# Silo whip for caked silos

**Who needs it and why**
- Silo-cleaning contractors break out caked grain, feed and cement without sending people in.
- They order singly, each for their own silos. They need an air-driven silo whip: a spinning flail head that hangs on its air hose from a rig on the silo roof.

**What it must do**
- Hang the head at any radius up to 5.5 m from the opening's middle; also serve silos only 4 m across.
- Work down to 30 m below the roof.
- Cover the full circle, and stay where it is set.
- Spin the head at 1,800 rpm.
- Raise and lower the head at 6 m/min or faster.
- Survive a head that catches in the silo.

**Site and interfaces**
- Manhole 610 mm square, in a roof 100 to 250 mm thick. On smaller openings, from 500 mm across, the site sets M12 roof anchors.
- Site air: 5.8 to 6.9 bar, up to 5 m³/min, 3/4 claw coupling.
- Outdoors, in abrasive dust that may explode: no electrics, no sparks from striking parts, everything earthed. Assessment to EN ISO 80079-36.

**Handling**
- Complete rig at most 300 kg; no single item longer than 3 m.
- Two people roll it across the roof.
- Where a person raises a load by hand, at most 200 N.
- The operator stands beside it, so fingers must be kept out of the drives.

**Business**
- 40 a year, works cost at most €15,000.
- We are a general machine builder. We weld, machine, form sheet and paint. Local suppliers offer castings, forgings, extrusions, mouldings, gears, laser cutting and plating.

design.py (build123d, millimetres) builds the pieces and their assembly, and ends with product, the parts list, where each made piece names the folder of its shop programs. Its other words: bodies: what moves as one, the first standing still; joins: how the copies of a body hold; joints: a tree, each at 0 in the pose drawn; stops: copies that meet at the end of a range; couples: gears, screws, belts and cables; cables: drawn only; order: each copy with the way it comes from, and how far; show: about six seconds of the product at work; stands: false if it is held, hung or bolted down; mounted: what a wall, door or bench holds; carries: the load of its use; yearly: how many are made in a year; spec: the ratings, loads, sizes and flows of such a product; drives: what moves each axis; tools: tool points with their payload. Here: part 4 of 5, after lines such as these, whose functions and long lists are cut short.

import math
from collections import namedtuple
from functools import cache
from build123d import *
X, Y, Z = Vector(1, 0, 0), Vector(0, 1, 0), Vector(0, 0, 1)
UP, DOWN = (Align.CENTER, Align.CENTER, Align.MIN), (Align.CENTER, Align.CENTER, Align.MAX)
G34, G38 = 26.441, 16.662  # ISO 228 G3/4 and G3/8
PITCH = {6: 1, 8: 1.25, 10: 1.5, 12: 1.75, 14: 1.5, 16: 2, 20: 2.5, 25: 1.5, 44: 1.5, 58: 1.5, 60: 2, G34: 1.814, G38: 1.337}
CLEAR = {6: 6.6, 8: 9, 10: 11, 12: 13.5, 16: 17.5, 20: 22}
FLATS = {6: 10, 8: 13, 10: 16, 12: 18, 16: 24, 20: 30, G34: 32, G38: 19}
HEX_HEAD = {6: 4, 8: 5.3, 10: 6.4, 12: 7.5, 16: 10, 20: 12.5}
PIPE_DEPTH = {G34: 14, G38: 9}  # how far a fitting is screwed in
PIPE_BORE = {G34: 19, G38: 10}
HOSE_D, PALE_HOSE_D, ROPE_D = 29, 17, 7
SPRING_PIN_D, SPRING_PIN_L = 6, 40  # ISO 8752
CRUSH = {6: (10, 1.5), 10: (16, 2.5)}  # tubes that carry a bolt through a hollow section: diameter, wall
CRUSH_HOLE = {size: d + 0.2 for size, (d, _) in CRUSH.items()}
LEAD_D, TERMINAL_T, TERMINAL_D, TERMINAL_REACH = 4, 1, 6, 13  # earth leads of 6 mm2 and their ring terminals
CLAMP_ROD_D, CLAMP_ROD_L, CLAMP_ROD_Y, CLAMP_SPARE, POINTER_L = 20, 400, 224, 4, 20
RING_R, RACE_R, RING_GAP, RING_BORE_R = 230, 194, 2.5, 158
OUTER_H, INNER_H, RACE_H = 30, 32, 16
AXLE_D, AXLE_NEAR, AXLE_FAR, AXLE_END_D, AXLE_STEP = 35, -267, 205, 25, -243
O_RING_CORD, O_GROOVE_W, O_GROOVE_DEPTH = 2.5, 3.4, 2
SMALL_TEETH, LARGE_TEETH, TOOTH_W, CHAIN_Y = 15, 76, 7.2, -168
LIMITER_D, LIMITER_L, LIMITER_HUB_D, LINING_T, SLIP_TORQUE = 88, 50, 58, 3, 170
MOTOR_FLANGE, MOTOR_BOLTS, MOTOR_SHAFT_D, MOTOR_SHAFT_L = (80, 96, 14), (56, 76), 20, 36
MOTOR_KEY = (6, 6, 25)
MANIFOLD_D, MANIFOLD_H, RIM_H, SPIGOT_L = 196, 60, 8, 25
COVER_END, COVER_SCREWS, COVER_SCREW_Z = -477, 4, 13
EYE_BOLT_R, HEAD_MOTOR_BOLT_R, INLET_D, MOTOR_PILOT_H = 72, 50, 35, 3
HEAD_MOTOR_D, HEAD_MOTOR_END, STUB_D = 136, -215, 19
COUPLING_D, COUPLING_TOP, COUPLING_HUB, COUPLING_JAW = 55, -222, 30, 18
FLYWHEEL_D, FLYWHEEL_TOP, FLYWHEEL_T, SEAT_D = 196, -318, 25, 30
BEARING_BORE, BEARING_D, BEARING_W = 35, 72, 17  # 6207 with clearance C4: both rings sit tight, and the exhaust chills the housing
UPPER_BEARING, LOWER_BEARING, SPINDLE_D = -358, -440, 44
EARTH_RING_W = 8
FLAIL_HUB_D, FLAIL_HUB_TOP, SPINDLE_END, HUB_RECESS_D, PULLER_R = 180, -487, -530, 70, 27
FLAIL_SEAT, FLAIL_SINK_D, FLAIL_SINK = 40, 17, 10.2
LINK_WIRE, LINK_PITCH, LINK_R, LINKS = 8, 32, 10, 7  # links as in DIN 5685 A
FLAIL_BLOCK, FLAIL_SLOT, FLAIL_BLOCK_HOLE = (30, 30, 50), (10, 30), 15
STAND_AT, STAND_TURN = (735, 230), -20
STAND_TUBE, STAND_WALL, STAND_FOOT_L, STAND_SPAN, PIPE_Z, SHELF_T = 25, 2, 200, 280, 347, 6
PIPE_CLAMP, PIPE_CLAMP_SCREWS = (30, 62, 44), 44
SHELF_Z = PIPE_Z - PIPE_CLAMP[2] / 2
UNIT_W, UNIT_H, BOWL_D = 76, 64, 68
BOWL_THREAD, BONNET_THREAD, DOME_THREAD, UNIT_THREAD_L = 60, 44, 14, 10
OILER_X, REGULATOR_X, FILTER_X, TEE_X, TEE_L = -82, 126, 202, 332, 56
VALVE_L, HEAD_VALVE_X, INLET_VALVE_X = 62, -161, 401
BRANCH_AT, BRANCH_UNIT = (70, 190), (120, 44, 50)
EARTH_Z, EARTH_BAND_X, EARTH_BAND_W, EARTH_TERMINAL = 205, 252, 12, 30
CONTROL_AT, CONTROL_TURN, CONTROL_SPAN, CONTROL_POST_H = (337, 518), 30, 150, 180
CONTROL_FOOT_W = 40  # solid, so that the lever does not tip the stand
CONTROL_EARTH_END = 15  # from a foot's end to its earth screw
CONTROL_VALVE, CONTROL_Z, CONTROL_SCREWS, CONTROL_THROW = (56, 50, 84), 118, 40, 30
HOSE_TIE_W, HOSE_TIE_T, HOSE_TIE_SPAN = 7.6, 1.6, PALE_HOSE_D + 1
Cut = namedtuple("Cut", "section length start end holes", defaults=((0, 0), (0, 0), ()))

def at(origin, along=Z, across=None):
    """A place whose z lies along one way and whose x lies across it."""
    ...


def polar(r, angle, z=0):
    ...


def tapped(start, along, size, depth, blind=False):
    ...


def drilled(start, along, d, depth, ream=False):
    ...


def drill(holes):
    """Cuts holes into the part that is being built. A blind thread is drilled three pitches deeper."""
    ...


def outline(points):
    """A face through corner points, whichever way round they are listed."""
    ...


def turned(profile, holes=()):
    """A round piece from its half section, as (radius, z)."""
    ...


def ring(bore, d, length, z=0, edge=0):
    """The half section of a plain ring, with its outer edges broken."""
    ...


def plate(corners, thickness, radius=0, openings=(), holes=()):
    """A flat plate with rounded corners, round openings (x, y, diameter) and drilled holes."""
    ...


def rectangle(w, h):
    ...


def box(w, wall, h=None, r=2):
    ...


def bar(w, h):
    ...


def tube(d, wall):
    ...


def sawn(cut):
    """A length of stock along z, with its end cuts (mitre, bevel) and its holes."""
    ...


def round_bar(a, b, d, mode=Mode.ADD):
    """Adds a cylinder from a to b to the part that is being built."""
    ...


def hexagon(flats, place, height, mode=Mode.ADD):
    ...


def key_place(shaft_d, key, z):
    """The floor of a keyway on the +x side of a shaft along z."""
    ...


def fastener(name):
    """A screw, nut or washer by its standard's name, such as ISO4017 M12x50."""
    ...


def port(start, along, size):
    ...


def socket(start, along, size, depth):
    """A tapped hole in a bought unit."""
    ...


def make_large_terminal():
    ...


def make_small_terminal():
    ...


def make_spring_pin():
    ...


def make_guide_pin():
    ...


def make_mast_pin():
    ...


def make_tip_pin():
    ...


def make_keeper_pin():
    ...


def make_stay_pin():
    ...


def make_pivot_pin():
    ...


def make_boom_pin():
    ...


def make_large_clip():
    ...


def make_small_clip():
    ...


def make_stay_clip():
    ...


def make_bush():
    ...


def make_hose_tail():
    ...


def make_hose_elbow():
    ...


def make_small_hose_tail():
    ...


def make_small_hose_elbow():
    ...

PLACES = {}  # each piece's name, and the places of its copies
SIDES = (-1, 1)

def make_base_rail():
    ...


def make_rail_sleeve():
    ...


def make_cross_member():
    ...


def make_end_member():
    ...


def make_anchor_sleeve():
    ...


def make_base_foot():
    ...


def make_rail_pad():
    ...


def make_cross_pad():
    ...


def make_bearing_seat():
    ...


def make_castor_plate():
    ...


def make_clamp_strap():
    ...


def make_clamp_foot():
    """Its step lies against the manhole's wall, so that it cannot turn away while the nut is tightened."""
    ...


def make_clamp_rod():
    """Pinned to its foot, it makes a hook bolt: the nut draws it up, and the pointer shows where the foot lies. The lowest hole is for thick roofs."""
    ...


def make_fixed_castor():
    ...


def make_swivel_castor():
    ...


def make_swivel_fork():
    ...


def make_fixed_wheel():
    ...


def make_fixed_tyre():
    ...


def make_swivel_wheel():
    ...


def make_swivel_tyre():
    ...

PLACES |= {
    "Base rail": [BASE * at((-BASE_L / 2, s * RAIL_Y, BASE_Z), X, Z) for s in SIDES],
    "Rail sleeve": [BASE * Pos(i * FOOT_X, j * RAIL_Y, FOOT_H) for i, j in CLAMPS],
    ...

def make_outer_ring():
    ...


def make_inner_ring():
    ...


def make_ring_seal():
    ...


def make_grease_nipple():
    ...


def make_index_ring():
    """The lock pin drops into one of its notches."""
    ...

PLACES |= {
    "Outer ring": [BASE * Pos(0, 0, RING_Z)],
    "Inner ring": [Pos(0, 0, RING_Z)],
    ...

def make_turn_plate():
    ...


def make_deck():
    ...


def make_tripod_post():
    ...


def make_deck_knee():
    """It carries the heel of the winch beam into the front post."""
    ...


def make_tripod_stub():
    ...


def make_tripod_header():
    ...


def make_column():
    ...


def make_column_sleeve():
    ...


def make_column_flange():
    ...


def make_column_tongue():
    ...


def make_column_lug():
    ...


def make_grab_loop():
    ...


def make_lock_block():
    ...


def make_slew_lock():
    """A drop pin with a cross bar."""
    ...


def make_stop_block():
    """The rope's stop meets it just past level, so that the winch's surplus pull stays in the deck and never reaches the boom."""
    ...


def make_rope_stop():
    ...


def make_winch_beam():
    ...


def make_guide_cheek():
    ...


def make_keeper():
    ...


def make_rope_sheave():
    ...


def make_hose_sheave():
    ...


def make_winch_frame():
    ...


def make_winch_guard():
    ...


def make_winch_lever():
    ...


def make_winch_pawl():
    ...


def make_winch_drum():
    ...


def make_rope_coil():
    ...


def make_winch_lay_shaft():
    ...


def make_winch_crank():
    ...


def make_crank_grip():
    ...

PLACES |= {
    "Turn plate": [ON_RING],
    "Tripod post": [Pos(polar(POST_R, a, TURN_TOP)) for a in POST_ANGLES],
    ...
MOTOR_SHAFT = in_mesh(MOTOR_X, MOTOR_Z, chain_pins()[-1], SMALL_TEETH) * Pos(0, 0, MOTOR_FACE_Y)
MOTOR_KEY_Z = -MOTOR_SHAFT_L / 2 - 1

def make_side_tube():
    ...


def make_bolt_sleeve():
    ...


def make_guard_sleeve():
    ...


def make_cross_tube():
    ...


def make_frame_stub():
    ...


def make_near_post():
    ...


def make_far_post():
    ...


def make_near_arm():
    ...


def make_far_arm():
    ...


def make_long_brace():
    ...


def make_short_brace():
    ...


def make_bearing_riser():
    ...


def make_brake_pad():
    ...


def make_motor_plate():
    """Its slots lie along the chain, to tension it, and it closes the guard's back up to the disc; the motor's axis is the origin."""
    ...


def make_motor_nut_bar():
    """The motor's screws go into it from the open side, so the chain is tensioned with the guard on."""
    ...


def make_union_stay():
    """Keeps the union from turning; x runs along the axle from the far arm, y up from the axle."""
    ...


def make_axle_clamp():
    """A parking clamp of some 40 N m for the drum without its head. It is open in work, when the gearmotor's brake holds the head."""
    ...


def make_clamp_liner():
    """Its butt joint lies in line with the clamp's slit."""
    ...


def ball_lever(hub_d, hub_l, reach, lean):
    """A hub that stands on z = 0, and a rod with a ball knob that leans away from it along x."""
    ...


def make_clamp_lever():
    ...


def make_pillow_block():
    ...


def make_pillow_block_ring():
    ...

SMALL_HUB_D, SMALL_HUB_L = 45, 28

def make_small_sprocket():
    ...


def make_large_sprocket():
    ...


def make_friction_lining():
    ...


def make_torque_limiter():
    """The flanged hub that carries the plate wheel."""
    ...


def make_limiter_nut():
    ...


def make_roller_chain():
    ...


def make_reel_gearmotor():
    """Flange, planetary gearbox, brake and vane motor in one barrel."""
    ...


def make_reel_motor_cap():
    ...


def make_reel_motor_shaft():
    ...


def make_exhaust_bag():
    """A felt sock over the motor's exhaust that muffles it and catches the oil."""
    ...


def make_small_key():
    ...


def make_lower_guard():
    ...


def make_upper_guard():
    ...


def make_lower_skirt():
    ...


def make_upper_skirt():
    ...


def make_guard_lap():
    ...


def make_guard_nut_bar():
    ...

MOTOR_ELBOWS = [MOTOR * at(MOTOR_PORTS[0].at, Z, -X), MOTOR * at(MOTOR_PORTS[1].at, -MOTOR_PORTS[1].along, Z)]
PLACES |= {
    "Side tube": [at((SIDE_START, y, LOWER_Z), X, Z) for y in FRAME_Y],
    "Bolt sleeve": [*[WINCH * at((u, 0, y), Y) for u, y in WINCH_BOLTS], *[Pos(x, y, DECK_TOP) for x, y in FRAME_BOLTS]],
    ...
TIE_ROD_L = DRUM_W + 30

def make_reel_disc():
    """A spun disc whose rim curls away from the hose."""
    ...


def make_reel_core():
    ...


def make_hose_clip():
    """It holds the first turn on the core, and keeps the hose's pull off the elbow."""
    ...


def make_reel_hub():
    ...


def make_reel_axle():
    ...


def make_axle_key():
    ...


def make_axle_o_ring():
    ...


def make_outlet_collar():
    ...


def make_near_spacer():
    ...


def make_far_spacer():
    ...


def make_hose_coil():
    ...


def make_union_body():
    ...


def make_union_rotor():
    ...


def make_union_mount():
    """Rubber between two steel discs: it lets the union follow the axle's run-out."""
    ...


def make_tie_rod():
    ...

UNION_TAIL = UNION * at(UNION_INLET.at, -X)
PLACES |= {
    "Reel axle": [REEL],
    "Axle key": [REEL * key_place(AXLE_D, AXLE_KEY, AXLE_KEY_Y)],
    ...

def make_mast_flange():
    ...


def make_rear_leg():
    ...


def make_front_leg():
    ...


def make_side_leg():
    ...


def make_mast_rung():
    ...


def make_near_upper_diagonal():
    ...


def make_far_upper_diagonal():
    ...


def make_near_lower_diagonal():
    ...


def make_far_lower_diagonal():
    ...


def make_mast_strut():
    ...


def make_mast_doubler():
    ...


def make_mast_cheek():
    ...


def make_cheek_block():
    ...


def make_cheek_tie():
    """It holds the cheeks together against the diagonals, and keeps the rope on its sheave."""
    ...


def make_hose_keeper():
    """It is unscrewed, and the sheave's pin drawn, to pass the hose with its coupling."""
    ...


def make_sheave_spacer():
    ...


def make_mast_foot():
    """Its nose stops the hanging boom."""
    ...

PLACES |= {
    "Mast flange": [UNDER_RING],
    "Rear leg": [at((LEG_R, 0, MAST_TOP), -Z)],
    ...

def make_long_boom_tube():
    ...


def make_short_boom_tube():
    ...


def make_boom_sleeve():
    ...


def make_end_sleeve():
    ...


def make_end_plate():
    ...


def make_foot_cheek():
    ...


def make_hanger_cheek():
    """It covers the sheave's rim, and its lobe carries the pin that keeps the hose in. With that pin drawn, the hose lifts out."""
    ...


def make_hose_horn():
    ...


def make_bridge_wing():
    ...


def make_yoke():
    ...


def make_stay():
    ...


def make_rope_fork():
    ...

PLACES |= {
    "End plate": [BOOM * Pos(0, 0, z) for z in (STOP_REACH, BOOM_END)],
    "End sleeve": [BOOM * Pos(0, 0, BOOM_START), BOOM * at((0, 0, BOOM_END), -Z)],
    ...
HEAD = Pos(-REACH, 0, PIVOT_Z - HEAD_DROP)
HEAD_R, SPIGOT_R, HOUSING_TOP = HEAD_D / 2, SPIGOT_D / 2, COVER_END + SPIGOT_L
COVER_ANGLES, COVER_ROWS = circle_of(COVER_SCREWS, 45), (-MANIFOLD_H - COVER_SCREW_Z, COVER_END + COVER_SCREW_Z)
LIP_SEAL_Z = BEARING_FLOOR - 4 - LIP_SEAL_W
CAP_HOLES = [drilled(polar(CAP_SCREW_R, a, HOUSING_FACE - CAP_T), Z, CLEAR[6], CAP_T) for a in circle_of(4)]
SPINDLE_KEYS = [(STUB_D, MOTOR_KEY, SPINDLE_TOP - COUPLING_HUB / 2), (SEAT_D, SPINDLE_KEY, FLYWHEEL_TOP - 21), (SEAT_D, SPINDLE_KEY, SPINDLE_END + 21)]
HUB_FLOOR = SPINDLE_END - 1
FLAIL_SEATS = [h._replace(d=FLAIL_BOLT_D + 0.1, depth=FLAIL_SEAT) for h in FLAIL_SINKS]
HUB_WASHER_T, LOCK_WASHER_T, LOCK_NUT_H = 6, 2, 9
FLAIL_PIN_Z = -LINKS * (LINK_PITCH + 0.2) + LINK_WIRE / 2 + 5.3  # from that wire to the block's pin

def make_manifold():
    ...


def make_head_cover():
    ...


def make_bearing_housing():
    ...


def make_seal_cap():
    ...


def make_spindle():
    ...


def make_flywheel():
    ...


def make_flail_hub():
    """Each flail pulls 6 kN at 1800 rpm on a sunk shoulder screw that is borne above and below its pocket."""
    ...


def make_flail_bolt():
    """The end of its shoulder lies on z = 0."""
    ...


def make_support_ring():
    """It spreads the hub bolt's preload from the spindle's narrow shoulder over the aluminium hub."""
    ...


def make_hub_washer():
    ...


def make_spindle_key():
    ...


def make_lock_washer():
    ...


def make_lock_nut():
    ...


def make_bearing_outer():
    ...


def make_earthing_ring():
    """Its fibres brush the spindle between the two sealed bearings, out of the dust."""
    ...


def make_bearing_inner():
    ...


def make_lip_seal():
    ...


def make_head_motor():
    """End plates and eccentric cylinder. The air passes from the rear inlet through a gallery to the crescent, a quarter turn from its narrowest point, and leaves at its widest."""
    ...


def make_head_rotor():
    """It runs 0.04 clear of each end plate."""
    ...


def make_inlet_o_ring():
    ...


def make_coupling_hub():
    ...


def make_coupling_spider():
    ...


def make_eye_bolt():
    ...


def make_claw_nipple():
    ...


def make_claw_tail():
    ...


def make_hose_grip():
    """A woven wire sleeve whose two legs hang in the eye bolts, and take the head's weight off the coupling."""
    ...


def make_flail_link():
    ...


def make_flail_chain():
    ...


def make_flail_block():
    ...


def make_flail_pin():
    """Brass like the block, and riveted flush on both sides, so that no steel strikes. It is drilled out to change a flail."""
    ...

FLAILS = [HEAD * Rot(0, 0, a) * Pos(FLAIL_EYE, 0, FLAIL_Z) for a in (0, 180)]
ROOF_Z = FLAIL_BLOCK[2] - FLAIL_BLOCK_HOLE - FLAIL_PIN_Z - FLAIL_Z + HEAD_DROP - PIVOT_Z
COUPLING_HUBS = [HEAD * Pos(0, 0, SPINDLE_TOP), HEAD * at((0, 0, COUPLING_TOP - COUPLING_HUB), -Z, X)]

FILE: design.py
PLACES |= {
    "Manifold": [HEAD],
    "Head cover": [HEAD * Pos(0, 0, COVER_END)],
    "Bearing housing": [HEAD],
    "Seal cap": [HEAD],
    "Lip seal": [HEAD * Pos(0, 0, LIP_SEAL_Z)],
    "Cap screw": [HEAD * at(h.at, -Z) for h in CAP_HOLES],
    "Cover screw": [HEAD * at(polar(HEAD_R, a, z), polar(1, a), Z) for z in COVER_ROWS for a in COVER_ANGLES],
    "Head motor": [HEAD],
    "Head rotor": [HEAD],
    "Inlet O-ring": [HEAD * Pos(0, 0, O_GROOVE_DEPTH / 2 - MANIFOLD_H)],
    "Head motor bolt": [HEAD * Pos(polar(HEAD_MOTOR_BOLT_R, a)) for a in COVER_ANGLES],
    "Eye bolt": [HEAD * Pos(s * EYE_BOLT_R, 0, 0) for s in SIDES],
    "Hose grip": [HEAD],
    "Spindle": [HEAD],
    "Bearing outer": [HEAD * Pos(0, 0, z - BEARING_W) for z in (UPPER_BEARING, LOWER_BEARING)],
    "Bearing inner": [HEAD * Pos(0, 0, z - BEARING_W) for z in (UPPER_BEARING, LOWER_BEARING)],
    "Earthing ring": [HEAD * Pos(0, 0, (UPPER_BEARING - BEARING_W + LOWER_BEARING - EARTH_RING_W) / 2)],
    "Flywheel": [HEAD],
    "Lock washer": [HEAD * Pos(0, 0, FLYWHEEL_TOP)],
    "Lock nut": [HEAD * Pos(0, 0, FLYWHEEL_TOP + LOCK_WASHER_T)],
    "Spindle key": [HEAD * key_place(*k) for k in SPINDLE_KEYS[1:]],
    "Small key": [MOTOR_SHAFT * key_place(MOTOR_SHAFT_D, MOTOR_KEY, MOTOR_KEY_Z), HEAD * key_place(*SPINDLE_KEYS[0]), HEAD * key_place(STUB_D, MOTOR_KEY, COUPLING_TOP - COUPLING_HUB / 2)],
    "Coupling hub": COUPLING_HUBS,
    "Coupling spider": [COUPLING_HUBS[0]],
    "Grub screw": [PLACES["Small sprocket"][0] * at((-MOTOR_SHAFT_D / 2 - 12, 0, SMALL_HUB_L / 2), -X), *[p * at((-STUB_D / 2 - 12, 0, -COUPLING_HUB / 2), -X) for p in COUPLING_HUBS]],
    "Support ring": [HEAD * Pos(0, 0, FLAIL_HUB_TOP)],
    "Flail hub": [HEAD],
    "Hub washer": [HEAD * Pos(0, 0, HUB_FLOOR - HUB_WASHER_T)],
    "Hub bolt": [HEAD * at((0, 0, HUB_FLOOR - HUB_WASHER_T), -Z)],
    "Flail bolt": [HEAD * at(h.at + Z * FLAIL_SEAT, -Z) for h in FLAIL_SEATS],
    "Flail link": [p * Pos(-LINK_PITCH - LINK_WIRE, 0, 0) for p in FLAILS],
    "Flail chain": FLAILS,
    "Flail block": [p * Pos(0, 0, FLAIL_PIN_Z + FLAIL_BLOCK_HOLE) for p in FLAILS],
    "Flail pin": [p * at((0, 0, FLAIL_PIN_Z), -Y) for p in FLAILS],
}


# ---------------------------------------------------------------- Air stand and reel control stand

STAND = Pos(*STAND_AT) * Rot(0, 0, STAND_TURN)
PIPE = STAND * Pos(0, 0, PIPE_Z)
CONTROL = Pos(*CONTROL_AT) * Rot(0, 0, CONTROL_TURN)
STAND_STOCK, STAND_POSTS = box(STAND_TUBE, STAND_WALL), (0, STAND_SPAN)
STAND_FOOT = Cut(STAND_STOCK, STAND_FOOT_L)
STAND_SPINE = Cut(STAND_STOCK, STAND_SPAN - STAND_TUBE)
OUTLET_POST = Cut(STAND_STOCK, SHELF_Z - SHELF_T - STAND_TUBE)
INLET_POST = OUTLET_POST._replace(holes=[drilled((0, -STAND_TUBE / 2, EARTH_Z - STAND_TUBE), Y, CLEAR[8], STAND_TUBE)])
CONTROL_FOOT = Cut(bar(CONTROL_FOOT_W, STAND_TUBE), STAND_FOOT_L, holes=[tapped((0, STAND_TUBE / 2, STAND_FOOT_L - CONTROL_EARTH_END), -Y, 8, STAND_TUBE)])
CONTROL_SPINE = Cut(STAND_STOCK, CONTROL_SPAN - CONTROL_FOOT_W)
CONTROL_POST = Cut(STAND_STOCK, CONTROL_POST_H, holes=[drilled((-STAND_TUBE / 2, 0, CONTROL_Z - STAND_TUBE + s * CONTROL_SCREWS / 2), X, CRUSH_HOLE[6], STAND_TUBE) for s in SIDES])
CONTROL_SLEEVE = Cut(tube(*CRUSH[6]), STAND_TUBE)
SHELF_HOLES = [tapped((0, s * PIPE_CLAMP_SCREWS / 2, SHELF_T), -Z, 6, SHELF_T) for s in SIDES]
BRANCH_SCREWS = [(0, s * 14) for s in SIDES]

OILER_NECK, FILTER_NECK, BOWL_L, BONNET, DOME_AT = -62, -126, 106, (58, 100), Vector(6, 8, UNIT_H / 2)
OILER_PORTS = [*[port((s * UNIT_W / 2, 0, 0), X * -s, G34) for s in SIDES], socket(Z * OILER_NECK, Z, BOWL_THREAD, UNIT_THREAD_L + 2), socket(DOME_AT, -Z, DOME_THREAD, UNIT_THREAD_L + 2)]
FILTER_PORTS = [port((REGULATOR_X - UNIT_W / 2, 0, 0), X, G34), port((FILTER_X + UNIT_W / 2, 0, 0), -X, G34),
                socket((FILTER_X, 0, FILTER_NECK), Z, BOWL_THREAD, UNIT_THREAD_L + 2), socket((REGULATOR_X, 0, UNIT_H / 2), -Z, BONNET_THREAD, UNIT_THREAD_L + 2)]
VALVE_PORTS = [port((s * VALVE_L / 2, 0, 0), X * -s, G34) for s in SIDES]
TEE_PORTS = [*[port((s * TEE_L / 2, 0, 0), X * -s, G34) for s in SIDES], port((0, TEE_L / 2, 0), -Y, G38)]
BRANCH_PORTS = [*[port((s * BRANCH_UNIT[0] / 2, 0, BRANCH_UNIT[2] / 2), X * -s, G38) for s in SIDES], *[socket((x, y, 0), Z, 6, 12) for x, y in BRANCH_SCREWS]]
CONTROL_PORTS = [port((CONTROL_VALVE[0] / 2, 0, CONTROL_VALVE[2] / 2), -Z, G38), *[port((CONTROL_VALVE[0] / 2, -CONTROL_VALVE[1] / 2, s * 24), Y, G38) for s in SIDES],
                 port((CONTROL_VALVE[0] / 2, 0, -CONTROL_VALVE[2] / 2), Z, G38)]  # supply, raise, lower, exhaust
CONTROL_SOCKETS = [socket((0, 0, s * CONTROL_SCREWS / 2), X, 6, 12) for s in SIDES]
# Barrel nipples, by the faces of the two ports that each joins
NIPPLES = {"Long nipple": [(OILER_X + UNIT_W / 2, REGULATOR_X - UNIT_W / 2)], "Middle nipple": [(FILTER_X + UNIT_W / 2, TEE_X - TEE_L / 2)],
           "Close nipple": [(HEAD_VALVE_X + VALVE_L / 2, OILER_X - UNIT_W / 2), (TEE_X + TEE_L / 2, INLET_VALVE_X - VALVE_L / 2)]}
NIPPLE_L = {name: ends[0][1] - ends[0][0] + 2 * PIPE_DEPTH[G34] for name, ends in NIPPLES.items()}


def make_stand_foot():
    return sawn(STAND_FOOT)


def make_stand_spine():
    return sawn(STAND_SPINE)


def make_outlet_post():
    return sawn(OUTLET_POST)


def make_inlet_post():
    return sawn(INLET_POST)


def make_control_foot():
    return sawn(CONTROL_FOOT)


def make_control_spine():
    return sawn(CONTROL_SPINE)


def make_control_post():
    return sawn(CONTROL_POST)


def make_control_sleeve():
    return sawn(CONTROL_SLEEVE)


def make_post_cap():
    return plate(rectangle(36, 68), SHELF_T, 5, holes=SHELF_HOLES)


def make_stand_shelf():
    x, y = BRANCH_AT
    corners = [(-18, -34), (18, -34), (18, 25), (x + 16, y - 35), (x + 16, y + 24), (x - 16, y + 24), (x - 16, y - 25), (-18, 36)]
    return plate(corners, SHELF_T, 5, [(x + dx, y + dy, CLEAR[6]) for dx, dy in BRANCH_SCREWS], SHELF_HOLES)


def make_pipe_clamp():
    with BuildPart() as half:
        Box(*PIPE_CLAMP[:2], PIPE_CLAMP[2] / 2, align=UP)
        chamfer(half.edges().filter_by(Axis.Z), 3)
        round_bar((-PIPE_CLAMP[0], 0, 0), (PIPE_CLAMP[0], 0, 0), G34, Mode.SUBTRACT)
        with GridLocations(0, PIPE_CLAMP_SCREWS, 1, 2):
            Hole(CLEAR[6] / 2)
    return half.part


def nipple(name):
    return turned(ring(PIPE_BORE[G34], G34, NIPPLE_L[name]))


def make_long_nipple():
    return nipple("Long nipple")


def make_middle_nipple():
    return nipple("Middle nipple")


def make_close_nipple():
    return nipple("Close nipple")


def air_unit(start, end, ports, neck_x, neck_z):
    with BuildPart() as unit:
        with Locations(((start + end) / 2, 0, 0)):
            Box(end - start, UNIT_W, UNIT_H)
        chamfer(unit.edges().filter_by(Axis.X).group_by(Axis.Z)[-1], 4)
        round_bar((neck_x, 0, 0), (neck_x, 0, neck_z), UNIT_W - 1)
        round_bar((start, 0, 0), (end, 0, 0), PIPE_BORE[G34], Mode.SUBTRACT)
        round_bar((neck_x, 0, 0), (neck_x, 0, neck_z), 14, Mode.SUBTRACT)
        drill(ports)
    return unit.part


def make_lubricator():
    with BuildPart() as unit:
        add(air_unit(-UNIT_W / 2, UNIT_W / 2, OILER_PORTS, 0, OILER_NECK))
        hexagon(17, Pos(-18, -16, UNIT_H / 2), 5)  # filler plug
    return unit.part


def make_sight_dome():
    return turned([(0, -UNIT_THREAD_L), (DOME_THREAD / 2, -UNIT_THREAD_L), (DOME_THREAD / 2, 0), (10, 0), (10, 14), (6, 20), (0, 20)])


def make_filter_regulator():
    with BuildPart() as unit:
        add(air_unit(REGULATOR_X - UNIT_W / 2, FILTER_X + UNIT_W / 2, FILTER_PORTS, FILTER_X, FILTER_NECK))
        hexagon(8, at((REGULATOR_X, -UNIT_W / 2, 4), Y), 5, Mode.SUBTRACT)  # plug in the gauge port
    return unit.part


def bowl():
    r, neck = BOWL_D / 2, BOWL_THREAD / 2
    return turned([(neck - 3, UNIT_THREAD_L), (neck, UNIT_THREAD_L), (neck, 0), (r, 0), (r - 2, 8 - BOWL_L), (r - 10, -BOWL_L), (8, -BOWL_L), (8, -8 - BOWL_L), (3, -8 - BOWL_L),
                   (3, -20 - BOWL_L), (0, -20 - BOWL_L), (0, 4 - BOWL_L), (r - 11, 4 - BOWL_L), (r - 5, 10 - BOWL_L), (r - 3, -8), (neck - 3, -4)])


def make_oil_bowl():
    return bowl()


def make_filter_bowl():
    return bowl()


def make_regulator_bonnet():
    with BuildPart() as bonnet:
        add(plate(rectangle(UNIT_W - 8, UNIT_W - 8), 8, 6))
        Cylinder(BONNET_THREAD / 2, UNIT_THREAD_L, align=DOWN)
        add(turned([(0, 8), (BONNET[0] / 2, 8), (BONNET[0] / 2 - 1, BONNET[1] - 3), (BONNET[0] / 2 - 4, BONNET[1]), (0, BONNET[1])]))
    return bonnet.part


def make_ball_valve():
    with BuildPart() as body:
        hexagon(FLATS[G34], at((-VALVE_L / 2, 0, 0), X), VALVE_L)
        round_bar((-14, 0, 0), (14, 0, 0), 38)
        round_bar((0, 0, 0), (0, 0, 30), 18)
        round_bar((0, 0, 26), (0, 0, 30), 36)
        with Locations((10, 10, 30), (-10, -10, 30)):
            Box(4, 4, 4, align=UP)  # stops: open and shut
        Sphere(14.03, mode=Mode.SUBTRACT)
        round_bar((-VALVE_L / 2, 0, 0), (VALVE_L / 2, 0, 0), PIPE_BORE[G34], Mode.SUBTRACT)
        round_bar((0, 0, 0), (0, 0, 30), 8.06, Mode.SUBTRACT)
        drill(VALVE_PORTS)
    return body.part


def make_valve_handle():
    """Ball, stem and lever; open, the lever lies along x."""
    with BuildPart() as handle:
        Sphere(14)
        round_bar((0, 0, 0), (0, 0, 34), 8)
        round_bar((-15, 0, 0), (15, 0, 0), PIPE_BORE[G34], Mode.SUBTRACT)
        with BuildSketch(Plane.XZ):
            add(outline([(0, 30.2), (20, 30.2), (36, 43), (92, 43), (92, 48), (34, 48), (18, 33.2), (0, 33.2)]))
        extrude(amount=7.95, both=True)
        round_bar((0, 0, 30.2), (0, 0, 33.2), 15)
        hexagon(10, Pos(0, 0, 33.2), 5)
    return handle.part


def make_branch_tee():
    with BuildPart() as tee:
        hexagon(FLATS[G34] + 2, at((-TEE_L / 2, 0, 0), X), TEE_L)
        round_bar((0, 0, 0), (0, TEE_L / 2, 0), 24)
        round_bar((-TEE_L / 2, 0, 0), (TEE_L / 2, 0, 0), PIPE_BORE[G34], Mode.SUBTRACT)
        round_bar((0, 0, 0), (0, TEE_L / 2, 0), PIPE_BORE[G38], Mode.SUBTRACT)
        drill(TEE_PORTS)
    return tee.part


def make_branch_unit():
    """Filter, regulator and lubricator of the reel motor."""
    with BuildPart() as unit:
        Box(*BRANCH_UNIT, align=UP)
        chamfer(unit.edges().filter_by(Axis.X).group_by(Axis.Z)[-1], 4)
        for s in SIDES:
            round_bar((s * 40, 0, 0), (s * 40, 0, -50), 32)
        round_bar((30, 0, 0), (30, 0, BRANCH_UNIT[2] + 16), 20)
        round_bar(BRANCH_PORTS[0].at, BRANCH_PORTS[1].at, PIPE_BORE[G38], Mode.SUBTRACT)
        drill(BRANCH_PORTS)
    return unit.part


def make_earth_nut():
    with BuildPart() as nut:
        Cone(8, 6.5, 10, align=UP)
        with BuildSketch(Plane.XZ):
            for s in SIDES:
                add(outline([(s * 5, 1), (s * 19.5, 11), (s * 19.5, 17), (s * 13, 20), (s * 5, 9)]))
        extrude(amount=2, both=True)
        Hole(4)
    return nut.part


def make_earth_band():
    """A band round the pipe, with its screw terminal along x."""
    with BuildPart() as band:
        Cylinder(G34 / 2 + 1, EARTH_BAND_W)
        Box(EARTH_TERMINAL, EARTH_BAND_W, EARTH_BAND_W, align=(Align.MIN, Align.CENTER, Align.CENTER))
        hexagon(FLATS[6], at((EARTH_TERMINAL - EARTH_BAND_W / 2, EARTH_BAND_W / 2, 0), Y), HEX_HEAD[6])
        Hole(G34 / 2)
    return band.part


def make_hose_tie():
    """It is drawn tight round both of the reel motor's hoses."""
    with BuildPart() as tie:
        with BuildSketch():
            SlotCenterToCenter(HOSE_TIE_SPAN, PALE_HOSE_D + 2 * HOSE_TIE_T)
            with Locations((0, PALE_HOSE_D / 2)):
                Rectangle(12, HOSE_TIE_W, align=(Align.CENTER, Align.MIN))
            SlotCenterToCenter(HOSE_TIE_SPAN, PALE_HOSE_D, mode=Mode.SUBTRACT)
        extrude(amount=HOSE_TIE_W / 2, both=True)
    return tie.part


def make_control_valve():
    with BuildPart() as valve:
        Box(*CONTROL_VALVE, align=(Align.MIN, Align.CENTER, Align.CENTER))
        chamfer(valve.edges().filter_by(Axis.X), 3)
        round_bar((16, 0, 0), (CONTROL_VALVE[0], 0, 0), 16.06, Mode.SUBTRACT)
        drill(CONTROL_PORTS + CONTROL_SOCKETS)
    return valve.part


def make_silencer():
    bore = PIPE_BORE[G38] / 2
    with BuildPart() as silencer:
        add(turned([(bore, -PIPE_DEPTH[G38]), (G38 / 2, -PIPE_DEPTH[G38]), (G38 / 2, 5), (7, 28), (0, 28), (0, 25), (bore, 25)]))
        hexagon(FLATS[G38], Location(), 5)
        Cylinder(bore, 5, align=UP, mode=Mode.SUBTRACT)
    return silencer.part


def make_control_lever():
    with BuildPart() as lever:
        add(ball_lever(32, 26, 78, 22))
        Cylinder(8, CONTROL_VALVE[0] - 16, align=DOWN)
    return lever.part


HEAD_VALVE, INLET_VALVE = (PIPE * Pos(x, 0, 0) * Rot(0, 0, 180) for x in (HEAD_VALVE_X, INLET_VALVE_X))
BRANCH, VALVE_BLOCK = STAND * Pos(*BRANCH_AT, SHELF_Z), CONTROL * Pos(STAND_TUBE / 2, 0, CONTROL_Z)
OUTLET_TAIL, INLET_CLAW = HEAD_VALVE * at(VALVE_PORTS[1].at, X), INLET_VALVE * at(VALVE_PORTS[0].at, -X)
SMALL_TAILS = [PIPE * at((TEE_X, TEE_L / 2, 0), Y), *[BRANCH * at(h.at, -h.along) for h in BRANCH_PORTS[:2]]]
CONTROL_ELBOWS = [VALVE_BLOCK * at(CONTROL_PORTS[0].at, Z, Y), *[VALVE_BLOCK * at(h.at, -Y, -X) for h in CONTROL_PORTS[1:3]]]
CONTROL_LEVER = VALVE_BLOCK * at((CONTROL_VALVE[0] + 0.1, 0, 0), X, Z)
EARTH_STUD, EARTH_BAND = STAND * at((STAND_SPAN, STAND_TUBE / 2, EARTH_Z), Y, Z - X), PIPE * at((EARTH_BAND_X, 0, 0), X, -Z)
# The terminals of the control stand's lead: on top of the first one at the stud, and on a control foot
CONTROL_LEAD = [STAND * at((STAND_SPAN, STAND_TUBE / 2 + TERMINAL_T, EARTH_Z), Y, -Z),
                CONTROL * at((STAND_FOOT_L / 2 - CONTROL_EARTH_END, -CONTROL_SPAN / 2, STAND_TUBE), Z, X - Y)]
HOSE_TIES = [at((205, 350, 150), (0.5, -0.4, 0.8), (1, 1, 0)), at((297, 290, 388), (0.1, -0.1, 1), (1, -1, 0))]
PLACES |= {
    "Stand foot": [STAND * at((x, -STAND_FOOT_L / 2, STAND_TUBE / 2), Y) for x in STAND_POSTS],
    "Stand spine": [STAND * at((STAND_TUBE / 2, 0, STAND_TUBE / 2), X)],
    "Outlet post": [STAND * Pos(0, 0, STAND_TUBE)],
    "Inlet post": [STAND * Pos(STAND_SPAN, 0, STAND_TUBE)],
    "Stand shelf": [STAND * Pos(0, 0, SHELF_Z - SHELF_T)],
    "Post cap": [STAND * Pos(STAND_SPAN, 0, SHELF_Z - SHELF_T)],
    "Pipe clamp": [PIPE * at((x, 0, 0), Z * s) for s in SIDES for x in STAND_POSTS],
    "Pipe clamp screw": [PIPE * Pos(x, s * PIPE_CLAMP_SCREWS / 2, PIPE_CLAMP[2] / 2) for x in STAND_POSTS for s in SIDES],
    **{name: [PIPE * at((start - PIPE_DEPTH[G34], 0, 0), X) for start, _ in ends] for name, ends in NIPPLES.items()},
    "Lubricator": [PIPE * Pos(OILER_X, 0, 0)],
    "Sight dome": [PIPE * Pos(X * OILER_X + DOME_AT)],
    "Oil bowl": [PIPE * Pos(OILER_X, 0, OILER_NECK)],
    "Filter regulator": [PIPE],
    "Filter bowl": [PIPE * Pos(FILTER_X, 0, FILTER_NECK)],
    "Regulator bonnet": [PIPE * Pos(REGULATOR_X, 0, UNIT_H / 2)],
    "Ball valve": [HEAD_VALVE, INLET_VALVE],
    "Valve handle": [HEAD_VALVE * Rot(0, 0, -90), INLET_VALVE],
    "Branch tee": [PIPE * Pos(TEE_X, 0, 0)],
    "Branch unit": [BRANCH],
    "Branch screw": [BRANCH * at((x, y, -SHELF_T), -Z) for x, y in BRANCH_SCREWS],
    "Large terminal": [EARTH_STUD, *CONTROL_LEAD],
    "Earth bolt": [EARTH_STUD * Pos(0, 0, 2 * TERMINAL_T)],
    "Earth band": [EARTH_BAND],
    "Hose tie": HOSE_TIES,
    "Earth nut": [STAND * at((STAND_SPAN, -STAND_TUBE / 2, EARTH_Z), -Y)],
    "Claw nipple": [HEAD, INLET_CLAW],
    "Claw tail": [HEAD, INLET_CLAW],
    "Hose tail": [UNION_TAIL, OUTLET_TAIL],
    "Small hose tail": SMALL_TAILS,
    "Small hose elbow": MOTOR_ELBOWS + CONTROL_ELBOWS,
    "Control foot": [CONTROL * at((-STAND_FOOT_L / 2, s * CONTROL_SPAN / 2, STAND_TUBE / 2), X) for s in SIDES],
    "Control spine": [CONTROL * at((0, -CONTROL_SPINE.length / 2, STAND_TUBE / 2), Y)],
    "Control post": [CONTROL * Pos(0, 0, STAND_TUBE)],
    "Control sleeve": [VALVE_BLOCK * at(h.at, -X) for h in CONTROL_SOCKETS],
    "Control valve": [VALVE_BLOCK],
    "Control lever": [CONTROL_LEVER],
    "Silencer": [VALVE_BLOCK * at(CONTROL_PORTS[3].at, -Z)],
    "Control screw": [VALVE_BLOCK * at(h.at - X * STAND_TUBE, -X) for h in CONTROL_SOCKETS],
    "Control earth screw": [CONTROL_LEAD[1] * Pos(0, 0, TERMINAL_T)],
}

# Screws without a locking nut are set with threadlocker, and pipe threads with sealant
STANDARD = {
    "Foot bolt": "ISO4017 M10x75", "Foot washer": "ISO7089 M10", "Castor screw": "ISO4017 M8x16", "Rod washer": f"ISO7089 M{CLAMP_ROD_D}", "Rod nut": f"ISO4032 M{CLAMP_ROD_D}",
    "Outer ring bolt": "ISO4017 M12x50", "Inner ring washer": "ISO7089 M12", "Turn plate bolt": "ISO4017 M12x30", "Mast bolt": "ISO4017 M12x35",
    "Column bolt": "ISO4017 M12x90", "Column nut": "ISO7040 M12", "Winch bolt": "ISO4017 M10x60", "Winch nut": "ISO7040 M10",
    "Frame bolt": "ISO4017 M10x65", "Frame nut": "ISO7040 M10", "Block washer": "ISO7089 M16", "Block bolt": "ISO4017 M16x45",
    "Clamp washer": "ISO7089 M8", "Clamp bolt": "ISO4017 M8x35", "Motor washer": "ISO7089 M8", "Motor screw": "ISO4762 M8x35",
    "Short guard screw": "ISO7380 M6x10", "Long guard screw": "ISO7380 M6x50",
    "Collar screw": "ISO4026 M8x20", "Hub screw": "ISO4762 M8x16", "Tie nut": "ISO7040 M8", "Block grub screw": "ISO4026 M8x6", "Union screw": "ISO4762 M6x12",
    "Clip screw": "ISO4762 M6x20", "Clip nut": "ISO7040 M6", "Terminal screw": "ISO4762 M6x8", "Keeper screw": "ISO4017 M8x30",
    "Cap screw": "ISO4762 M6x20", "Cover screw": "ISO7380 M8x16", "Head motor bolt": "ISO4762 M8x75",
    "Grub screw": "ISO4026 M6x12", "Hub bolt": "ISO4762 M12x30",
    "Pipe clamp screw": "ISO4017 M6x50", "Branch screw": "ISO4762 M6x16", "Earth bolt": "ISO4017 M8x40", "Control screw": "ISO4762 M6x35",
    "Control earth screw": "ISO4017 M8x16",
}


def placed(name, piece):
    return [Pos(0, 0, ROOF_Z) * place * piece for place in PLACES[name]]


if __name__ == "__main__":
    assembly = Compound(children=[
        *placed("Base rail", make_base_rail()),  # Base rail
        *placed("Rail sleeve", make_rail_sleeve()),  # Rail sleeve
        *placed("Cross member", make_cross_member()),  # Cross member
        *placed("End member", make_end_member()),  # End member
        *placed("Anchor sleeve", make_anchor_sleeve()),  # Anchor sleeve
        *placed("Base foot", make_base_foot()),  # Base foot
        *placed("Foot bolt", fastener(STANDARD["Foot bolt"])),  # Foot bolt
        *placed("Foot washer", fastener(STANDARD["Foot washer"])),  # Foot washer
        *placed("Rail pad", make_rail_pad()),  # Rail pad
        *placed("Cross pad", make_cross_pad()),  # Cross pad
        *placed("Bearing seat", make_bearing_seat()),  # Bearing seat
        *placed("Castor plate", make_castor_plate()),  # Castor plate
        *placed("Castor screw", fastener(STANDARD["Castor screw"])),  # Castor screw
        *placed("Swivel castor", make_swivel_castor()),  # Swivel castor
        *placed("Swivel fork", make_swivel_fork()),  # Swivel fork
        *placed("Swivel wheel", make_swivel_wheel()),  # Swivel wheel
        *placed("Swivel tyre", make_swivel_tyre()),  # Swivel tyre
        *placed("Fixed castor", make_fixed_castor()),  # Fixed castor
        *placed("Fixed wheel", make_fixed_wheel()),  # Fixed wheel
        *placed("Fixed tyre", make_fixed_tyre()),  # Fixed tyre
        *placed("Clamp strap", make_clamp_strap()),  # Clamp strap
        *placed("Clamp rod", make_clamp_rod()),  # Clamp rod
        *placed("Rod washer", fastener(STANDARD["Rod washer"])),  # Rod washer
        *placed("Rod nut", fastener(STANDARD["Rod nut"])),  # Rod nut
        *placed("Clamp foot", make_clamp_foot()),  # Clamp foot
        *placed("Spring pin", make_spring_pin()),  # Spring pin
        *placed("Outer ring", make_outer_ring()),  # Outer ring
        *placed("Inner ring", make_inner_ring()),  # Inner ring
        *placed("Ring seal", make_ring_seal()),  # Ring seal
        *placed("Grease nipple", make_grease_nipple()),  # Grease nipple
        *placed("Index ring", make_index_ring()),  # Index ring
        *placed("Outer ring bolt", fastener(STANDARD["Outer ring bolt"])),  # Outer ring bolt
        *placed("Inner ring washer", fastener(STANDARD["Inner ring washer"])),  # Inner ring washer
        *placed("Turn plate bolt", fastener(STANDARD["Turn plate bolt"])),  # Turn plate bolt
        *placed("Mast bolt", fastener(STANDARD["Mast bolt"])),  # Mast bolt
        *placed("Turn plate", make_turn_plate()),  # Turn plate
        *placed("Tripod post", make_tripod_post()),  # Tripod post
        *placed("Tripod stub", make_tripod_stub()),  # Tripod stub
        *placed("Tripod header", make_tripod_header()),  # Tripod header
        *placed("Deck", make_deck()),  # Deck
        *placed("Deck knee", make_deck_knee()),  # Deck knee
        *placed("Column lug", make_column_lug()),  # Column lug
        *placed("Column tongue", make_column_tongue()),  # Column tongue
        *placed("Column flange", make_column_flange()),  # Column flange
        *placed("Column sleeve", make_column_sleeve()),  # Column sleeve
        *placed("Column", make_column()),  # Column
        *placed("Column bolt", fastener(STANDARD["Column bolt"])),  # Column bolt
        *placed("Column nut", fastener(STANDARD["Column nut"])),  # Column nut
        *placed("Grab loop", make_grab_loop()),  # Grab loop
        *placed("Lock block", make_lock_block()),  # Lock block
        *placed("Slew lock", make_slew_lock()),  # Slew lock
        *placed("Winch beam", make_winch_beam()),  # Winch beam
        *placed("Guide cheek", make_guide_cheek()),  # Guide cheek
        *placed("Keeper", make_keeper()),  # Keeper
        *placed("Stop block", make_stop_block()),  # Stop block
        *placed("Rope stop", make_rope_stop()),  # Rope stop
        *placed("Winch frame", make_winch_frame()),  # Winch frame
        *placed("Winch guard", make_winch_guard()),  # Winch guard
        *placed("Winch lever", make_winch_lever()),  # Winch lever
        *placed("Winch pawl", make_winch_pawl()),  # Winch pawl
        *placed("Winch drum", make_winch_drum()),  # Winch drum
        *placed("Rope coil", make_rope_coil()),  # Rope coil
        *placed("Winch lay shaft", make_winch_lay_shaft()),  # Winch lay shaft
        *placed("Winch crank", make_winch_crank()),  # Winch crank
        *placed("Crank grip", make_crank_grip()),  # Crank grip
        *placed("Winch bolt", fastener(STANDARD["Winch bolt"])),  # Winch bolt
        *placed("Winch nut", fastener(STANDARD["Winch nut"])),  # Winch nut
        *placed("Side tube", make_side_tube()),  # Side tube
        *placed("Bolt sleeve", make_bolt_sleeve()),  # Bolt sleeve
        *placed("Guard sleeve", make_guard_sleeve()),  # Guard sleeve
        *placed("Cross tube", make_cross_tube()),  # Cross tube
        *placed("Frame stub", make_frame_stub()),  # Frame stub
        *placed("Near post", make_near_post()),  # Near post
        *placed("Far post", make_far_post()),  # Far post
        *placed("Near arm", make_near_arm()),  # Near arm
        *placed("Far arm", make_far_arm()),  # Far arm
        *placed("Long brace", make_long_brace()),  # Long brace
        *placed("Short brace", make_short_brace()),  # Short brace
        *placed("Bearing riser", make_bearing_riser()),  # Bearing riser
        *placed("Brake pad", make_brake_pad()),  # Brake pad
        *placed("Motor plate", make_motor_plate()),  # Motor plate
        *placed("Union stay", make_union_stay()),  # Union stay
        *placed("Frame bolt", fastener(STANDARD["Frame bolt"])),  # Frame bolt
        *placed("Frame nut", fastener(STANDARD["Frame nut"])),  # Frame nut
        *placed("Pillow block", make_pillow_block()),  # Pillow block
        *placed("Block washer", fastener(STANDARD["Block washer"])),  # Block washer
        *placed("Block bolt", fastener(STANDARD["Block bolt"])),  # Block bolt
        *placed("Axle clamp", make_axle_clamp()),  # Axle clamp
        *placed("Clamp liner", make_clamp_liner()),  # Clamp liner
        *placed("Clamp washer", fastener(STANDARD["Clamp washer"])),  # Clamp washer
        *placed("Clamp bolt", fastener(STANDARD["Clamp bolt"])),  # Clamp bolt
        *placed("Clamp lever", make_clamp_lever()),  # Clamp lever
        *placed("Reel gearmotor", make_reel_gearmotor()),  # Reel gearmotor
        *placed("Reel motor cap", make_reel_motor_cap()),  # Reel motor cap
        *placed("Reel motor shaft", make_reel_motor_shaft()),  # Reel motor shaft
        *placed("Exhaust bag", make_exhaust_bag()),  # Exhaust bag
        *placed("Motor nut bar", make_motor_nut_bar()),  # Motor nut bar
        *placed("Motor washer", fastener(STANDARD["Motor washer"])),  # Motor washer
        *placed("Motor screw", fastener(STANDARD["Motor screw"])),  # Motor screw
        *placed("Small sprocket", make_small_sprocket()),  # Small sprocket
        *placed("Roller chain", make_roller_chain()),  # Roller chain
        *placed("Lower guard", make_lower_guard()),  # Lower guard
        *placed("Upper guard", make_upper_guard()),  # Upper guard
        *placed("Lower skirt", make_lower_skirt()),  # Lower skirt
        *placed("Upper skirt", make_upper_skirt()),  # Upper skirt
        *placed("Guard lap", make_guard_lap()),  # Guard lap
        *placed("Guard nut bar", make_guard_nut_bar()),  # Guard nut bar
        *placed("Short guard screw", fastener(STANDARD["Short guard screw"])),  # Short guard screw
        *placed("Long guard screw", fastener(STANDARD["Long guard screw"])),  # Long guard screw
        *placed("Reel axle", make_reel_axle()),  # Reel axle
        *placed("Axle key", make_axle_key()),  # Axle key
        *placed("Axle O-ring", make_axle_o_ring()),  # Axle O-ring
        *placed("Outlet collar", make_outlet_collar()),  # Outlet collar
        *placed("Collar screw", fastener(STANDARD["Collar screw"])),  # Collar screw
        *placed("Hose elbow", make_hose_elbow()),  # Hose elbow
        *placed("Reel core", make_reel_core()),  # Reel core
        *placed("Reel hub", make_reel_hub()),  # Reel hub
        *placed("Reel disc", make_reel_disc()),  # Reel disc
        *placed("Hub screw", fastener(STANDARD["Hub screw"])),  # Hub screw
        *placed("Tie rod", make_tie_rod()),  # Tie rod
        *placed("Tie nut", fastener(STANDARD["Tie nut"])),  # Tie nut
        *placed("Hose coil", make_hose_coil()),  # Hose coil
        *placed("Hose clip", make_hose_clip()),  # Hose clip
        *placed("Clip screw", fastener(STANDARD["Clip screw"])),  # Clip screw
        *placed("Clip nut", fastener(STANDARD["Clip nut"])),  # Clip nut
        *placed("Large sprocket", make_large_sprocket()),  # Large sprocket
        *placed("Torque limiter", make_torque_limiter()),  # Torque limiter
        *placed("Friction lining", make_friction_lining()),  # Friction lining
        *placed("Limiter nut", make_limiter_nut()),  # Limiter nut
        *placed("Near spacer", make_near_spacer()),  # Near spacer
        *placed("Far spacer", make_far_spacer()),  # Far spacer
        *placed("Pillow block ring", make_pillow_block_ring()),  # Pillow block ring
        *placed("Block grub screw", fastener(STANDARD["Block grub screw"])),  # Block grub screw
        *placed("Union rotor", make_union_rotor()),  # Union rotor
        *placed("Union body", make_union_body()),  # Union body
        *placed("Union mount", make_union_mount()),  # Union mount
        *placed("Union screw", fastener(STANDARD["Union screw"])),  # Union screw
        *placed("Small terminal", make_small_terminal()),  # Small terminal
        *placed("Terminal screw", fastener(STANDARD["Terminal screw"])),  # Terminal screw
        *placed("Mast flange", make_mast_flange()),  # Mast flange
        *placed("Rear leg", make_rear_leg()),  # Rear leg
        *placed("Front leg", make_front_leg()),  # Front leg
        *placed("Side leg", make_side_leg()),  # Side leg
        *placed("Mast rung", make_mast_rung()),  # Mast rung
        *placed("Mast cheek", make_mast_cheek()),  # Mast cheek
        *placed("Cheek block", make_cheek_block()),  # Cheek block
        *placed("Cheek tie", make_cheek_tie()),  # Cheek tie
        *placed("Hose keeper", make_hose_keeper()),  # Hose keeper
        *placed("Keeper screw", fastener(STANDARD["Keeper screw"])),  # Keeper screw
        *placed("Sheave spacer", make_sheave_spacer()),  # Sheave spacer
        *placed("Near upper diagonal", make_near_upper_diagonal()),  # Near upper diagonal
        *placed("Far upper diagonal", make_far_upper_diagonal()),  # Far upper diagonal
        *placed("Near lower diagonal", make_near_lower_diagonal()),  # Near lower diagonal
        *placed("Far lower diagonal", make_far_lower_diagonal()),  # Far lower diagonal
        *placed("Mast doubler", make_mast_doubler()),  # Mast doubler
        *placed("Mast strut", make_mast_strut()),  # Mast strut
        *placed("Mast foot", make_mast_foot()),  # Mast foot
        *placed("End plate", make_end_plate()),  # End plate
        *placed("End sleeve", make_end_sleeve()),  # End sleeve
        *placed("Foot cheek", make_foot_cheek()),  # Foot cheek
        *placed("Long boom tube", make_long_boom_tube()),  # Long boom tube
        *placed("Short boom tube", make_short_boom_tube()),  # Short boom tube
        *placed("Boom sleeve", make_boom_sleeve()),  # Boom sleeve
        *placed("Hanger cheek", make_hanger_cheek()),  # Hanger cheek
        *placed("Hose horn", make_hose_horn()),  # Hose horn
        *placed("Bridge wing", make_bridge_wing()),  # Bridge wing
        *placed("Stay", make_stay()),  # Stay
        *placed("Yoke", make_yoke()),  # Yoke
        *placed("Rope fork", make_rope_fork()),  # Rope fork
        *placed("Stay pin", make_stay_pin()),  # Stay pin
        *placed("Stay clip", make_stay_clip()),  # Stay clip
        *placed("Rope sheave", make_rope_sheave()),  # Rope sheave
        *placed("Hose sheave", make_hose_sheave()),  # Hose sheave
        *placed("Bush", make_bush()),  # Bush
        *placed("Guide pin", make_guide_pin()),  # Guide pin
        *placed("Mast pin", make_mast_pin()),  # Mast pin
        *placed("Tip pin", make_tip_pin()),  # Tip pin
        *placed("Pivot pin", make_pivot_pin()),  # Pivot pin
        *placed("Large clip", make_large_clip()),  # Large clip
        *placed("Boom pin", make_boom_pin()),  # Boom pin
        *placed("Keeper pin", make_keeper_pin()),  # Keeper pin
        *placed("Small clip", make_small_clip()),  # Small clip
        *placed("Manifold", make_manifold()),  # Manifold
        *placed("Head cover", make_head_cover()),  # Head cover
        *placed("Bearing housing", make_bearing_housing()),  # Bearing housing
        *placed("Seal cap", make_seal_cap()),  # Seal cap
        *placed("Lip seal", make_lip_seal()),  # Lip seal
        *placed("Cap screw", fastener(STANDARD["Cap screw"])),  # Cap screw
        *placed("Cover screw", fastener(STANDARD["Cover screw"])),  # Cover screw
        *placed("Head motor", make_head_motor()),  # Head motor
        *placed("Head rotor", make_head_rotor()),  # Head rotor
        *placed("Inlet O-ring", make_inlet_o_ring()),  # Inlet O-ring
        *placed("Head motor bolt", fastener(STANDARD["Head motor bolt"])),  # Head motor bolt
        *placed("Eye bolt", make_eye_bolt()),  # Eye bolt
        *placed("Hose grip", make_hose_grip()),  # Hose grip
        *placed("Spindle", make_spindle()),  # Spindle
        *placed("Bearing outer", make_bearing_outer()),  # Bearing outer
        *placed("Bearing inner", make_bearing_inner()),  # Bearing inner
        *placed("Earthing ring", make_earthing_ring()),  # Earthing ring
        *placed("Flywheel", make_flywheel()),  # Flywheel
        *placed("Lock washer", make_lock_washer()),  # Lock washer
        *placed("Lock nut", make_lock_nut()),  # Lock nut
        *placed("Spindle key", make_spindle_key()),  # Spindle key
        *placed("Small key", make_small_key()),  # Small key
        *placed("Coupling hub", make_coupling_hub()),  # Coupling hub
        *placed("Coupling spider", make_coupling_spider()),  # Coupling spider
        *placed("Grub screw", fastener(STANDARD["Grub screw"])),  # Grub screw
        *placed("Support ring", make_support_ring()),  # Support ring
        *placed("Flail hub", make_flail_hub()),  # Flail hub
        *placed("Hub washer", make_hub_washer()),  # Hub washer
        *placed("Hub bolt", fastener(STANDARD["Hub bolt"])),  # Hub bolt
        *placed("Flail bolt", make_flail_bolt()),  # Flail bolt
        *placed("Flail link", make_flail_link()),  # Flail link
        *placed("Flail chain", make_flail_chain()),  # Flail chain
        *placed("Flail block", make_flail_block()),  # Flail block
        *placed("Flail pin", make_flail_pin()),  # Flail pin
        *placed("Stand foot", make_stand_foot()),  # Stand foot
        *placed("Stand spine", make_stand_spine()),  # Stand spine
        *placed("Outlet post", make_outlet_post()),  # Outlet post
        *placed("Inlet post", make_inlet_post()),  # Inlet post
        *placed("Stand shelf", make_stand_shelf()),  # Stand shelf
        *placed("Post cap", make_post_cap()),  # Post cap
        *placed("Pipe clamp", make_pipe_clamp()),  # Pipe clamp
        *placed("Pipe clamp screw", fastener(STANDARD["Pipe clamp screw"])),  # Pipe clamp screw
        *placed("Long nipple", make_long_nipple()),  # Long nipple
        *placed("Middle nipple", make_middle_nipple()),  # Middle nipple
        *placed("Close nipple", make_close_nipple()),  # Close nipple
        *placed("Lubricator", make_lubricator()),  # Lubricator
        *placed("Sight dome", make_sight_dome()),  # Sight dome
        *placed("Oil bowl", make_oil_bowl()),  # Oil bowl
        *placed("Filter regulator", make_filter_regulator()),  # Filter regulator
        *placed("Filter bowl", make_filter_bowl()),  # Filter bowl
        *placed("Regulator bonnet", make_regulator_bonnet()),  # Regulator bonnet
        *placed("Ball valve", make_ball_valve()),  # Ball valve
        *placed("Valve handle", make_valve_handle()),  # Valve handle
        *placed("Branch tee", make_branch_tee()),  # Branch tee
        *placed("Branch unit", make_branch_unit()),  # Branch unit
        *placed("Branch screw", fastener(STANDARD["Branch screw"])),  # Branch screw
        *placed("Earth bolt", fastener(STANDARD["Earth bolt"])),  # Earth bolt
        *placed("Earth nut", make_earth_nut()),  # Earth nut
        *placed("Large terminal", make_large_terminal()),  # Large terminal
        *placed("Earth band", make_earth_band()),  # Earth band
        *placed("Claw nipple", make_claw_nipple()),  # Claw nipple
        *placed("Claw tail", make_claw_tail()),  # Claw tail
        *placed("Hose tail", make_hose_tail()),  # Hose tail

        *placed("Small hose tail", make_small_hose_tail()),  # Small hose tail
        *placed("Small hose elbow", make_small_hose_elbow()),  # Small hose elbow
        *placed("Hose tie", make_hose_tie()),  # Hose tie
        *placed("Control foot", make_control_foot()),  # Control foot
        *placed("Control spine", make_control_spine()),  # Control spine
        *placed("Control post", make_control_post()),  # Control post
        *placed("Control sleeve", make_control_sleeve()),  # Control sleeve
        *placed("Control valve", make_control_valve()),  # Control valve
        *placed("Control lever", make_control_lever()),  # Control lever
        *placed("Silencer", make_silencer()),  # Silencer
        *placed("Control screw", fastener(STANDARD["Control screw"])),  # Control screw
        *placed("Control earth screw", fastener(STANDARD["Control earth screw"])),  # Control earth screw
    ])


# ---------------------------------------------------------------- The product

def every(*names):
    return [f"{name}-{k + 1}" for name in names for k in range(len(PLACES[name]))]


def some(name, *numbers):
    return [f"{name}-{k}" for k in numbers]


def xyz(v):
    return [round(c, 4) for c in Vector(v)]


def spot(v):
    return xyz(Vector(v) + Z * ROOF_Z)


def place_of(copy):
    name, _, number = copy.rpartition("-")
    return PLACES[name][int(number) - 1]


def made(material, finish, *names):
    return {name: {"folder": name.lower().replace(" ", "_"), "material": material, "finish": finish} for name in names}


def bought(label, material, finish, grams, threads=()):
    return {"bought": label, "material": material, "finish": finish, "grams": grams, **({"threads": list(threads)} if threads else {})}


def inside(holes):
    return [{"male": False, "d": h.tap, "pitch": PITCH[h.tap], "from": xyz(h.at), "to": xyz(h.at + h.along * h.depth)} for h in holes]


def outside(size, start, end):
    return [{"male": True, "d": size, "pitch": PITCH[size], "from": [0, 0, start], "to": [0, 0, end]}]


def pipe_end(size):
    return outside(size, 0, -PIPE_DEPTH[size])


ALUMINIUM, SHEET, STEEL = "aluminium 6061-T6", "aluminium 5052-H32", "mild steel S235"
WINCH_UNIT = "hand winch 1450 kg, 1200 kg on the second layer, two-stage spur gearbox, load brake"
GEARMOTOR = "geared air vane motor 0.3 kW, reversible, 45 rpm, 60 N m, with spring brake"
HEAD_MOTOR = "air vane motor 2.1 kW, 11 N m, 6.3 bar, governed to 1800 rpm, rear inlet G3/4"
SLEWING_RING = f"four-point slewing ring {2 * RING_BORE_R} x {2 * RING_R} x {INNER_H}, sealed, with ball spacers, 40 kN m static"
LIMITER = f"friction torque limiter {LIMITER_D} x {LIMITER_L}, bore {AXLE_D}, set and sealed at {SLIP_TORQUE} N m, with plate wheel 08B-1, {LARGE_TEETH} teeth"
FILTER, OILER = "air filter and regulator G3/4, 5 m3/min, 16 bar", "air line lubricator G3/4, 5 m3/min, 16 bar"
BLOCK, UNION_UNIT = "pillow block UCP207, shaft 35", "rotary union G3/4, 90 degrees, FKM seals, earthing brush, 16 bar"
SWIVEL_UNIT, FIXED_UNIT = "swivel castor 125 mm, rubber tyre on a steel centre, 100 kg", "fixed castor 125 mm, rubber tyre on a steel centre, 100 kg"
BALL_VALVE, CONTROL_UNIT = "full-bore brass ball valve with lever stops, G3/4, 30 bar", "rotary lever valve 4/3, G3/8, spring centred with both outlets vented, 10 bar"
CLAW, COUPLING = "claw coupling 3/4, galvanised, with safety pin", "jaw coupling size 24, bores 19, 35 N m"
FLAIL, SPINDLE_BEARING = "brass link chain 8 x 32, 8 links, breaking at 24 kN", "sealed ball bearing 6207-2RS, clearance C4, 35 x 72 x 17"
RED, YELLOW_ZINC = "#d83a12 paint", "#c4ae62 paint"

pieces = {
    **made(ALUMINIUM, "aluminium", "Base rail", "Cross member", "End member", "Base foot", "Rail pad", "Cross pad", "Bearing seat", "Castor plate", "Clamp foot", "Turn plate", "Deck",
           "Deck knee", "Tripod post", "Tripod stub", "Tripod header", "Column", "Column sleeve", "Column flange", "Column tongue", "Column lug", "Lock block", "Winch beam", "Guide cheek",
           "Keeper", "Hose sheave", "Side tube", "Cross tube", "Frame stub", "Near post", "Far post", "Near arm", "Far arm", "Long brace", "Short brace", "Bearing riser",
           "Brake pad", "Motor plate", "Union stay", "Axle clamp", "Guard lap", "Guard nut bar", "Reel hub", "Outlet collar", "Mast flange", "Rear leg", "Front leg", "Side leg",
           "Mast rung", "Near upper diagonal", "Far upper diagonal", "Near lower diagonal", "Far lower diagonal", "Mast strut", "Mast doubler", "Mast cheek", "Mast foot",
           "Long boom tube", "Short boom tube", "Boom sleeve", "End sleeve", "End plate", "Foot cheek", "Hanger cheek", "Yoke", "Manifold", "Head cover", "Bearing housing",
           "Seal cap", "Flail hub", "Near spacer", "Far spacer", "Rail sleeve", "Bolt sleeve", "Guard sleeve", "Anchor sleeve", "Stop block", "Cheek block", "Cheek tie",
           "Hose keeper", "Sheave spacer"),
    **made("aluminium 6061-T4", "aluminium", "Grab loop", "Hose horn"),
    **made(SHEET, "aluminium", "Lower guard", "Upper guard", "Lower skirt", "Upper skirt", "Reel core", "Bridge wing"),
    **made(SHEET, "#8e9494 paint", "Reel disc"),
    **made("alloy steel 42CrMo4", "steel", "Spindle"),  # phosphated and oiled, but ground bare and wiped dry under the earthing ring
    **made("steel C45", "steel", "Flywheel"),  # phosphated and oiled
    **made("steel C45", "nickel", "Reel axle"),
    **made("steel C45", "zinc steel", "Rope sheave"),
    **made(STEEL, "zinc steel", "Clamp strap", "Hub washer", "Index ring", "Motor nut bar"),
    **made(STEEL, "#8b8d86 paint", "Stand foot", "Stand spine", "Outlet post", "Inlet post", "Stand shelf", "Post cap", "Control foot", "Control spine", "Control post", "Control sleeve"),
    **made("brass C360", "brass", "Flail block"),
    **made("brass C260", "brass", "Flail pin"),
    **{name: {"bought": label} for name, label in STANDARD.items()},
    "Foot bolt": {"bought": STANDARD["Foot bolt"], "finish": "brass"},
    "Clamp rod": bought(f"hexagon screw DIN 933 M{CLAMP_ROD_D} x {CLAMP_ROD_L}, threaded to the head, 10.9, zinc flake, cross-drilled", "steel", "zinc steel", 910,
                        outside(CLAMP_ROD_D, 0, -CLAMP_ROD_L)),
    "Spring pin": bought(f"heavy roll pin {SPRING_PIN_D} x {SPRING_PIN_L} to ISO 8752, zinc flake", "spring steel", "zinc steel", 5.3),
    "Tie rod": {"bought": f"ROD M8x{TIE_ROD_L}"},
    "Earth nut": {"bought": "DIN315 M8", "finish": "brass"},
    "Axle O-ring": {"bought": "ORING 31x2.5"},
    "Inlet O-ring": {"bought": "ORING 30x2.5"},
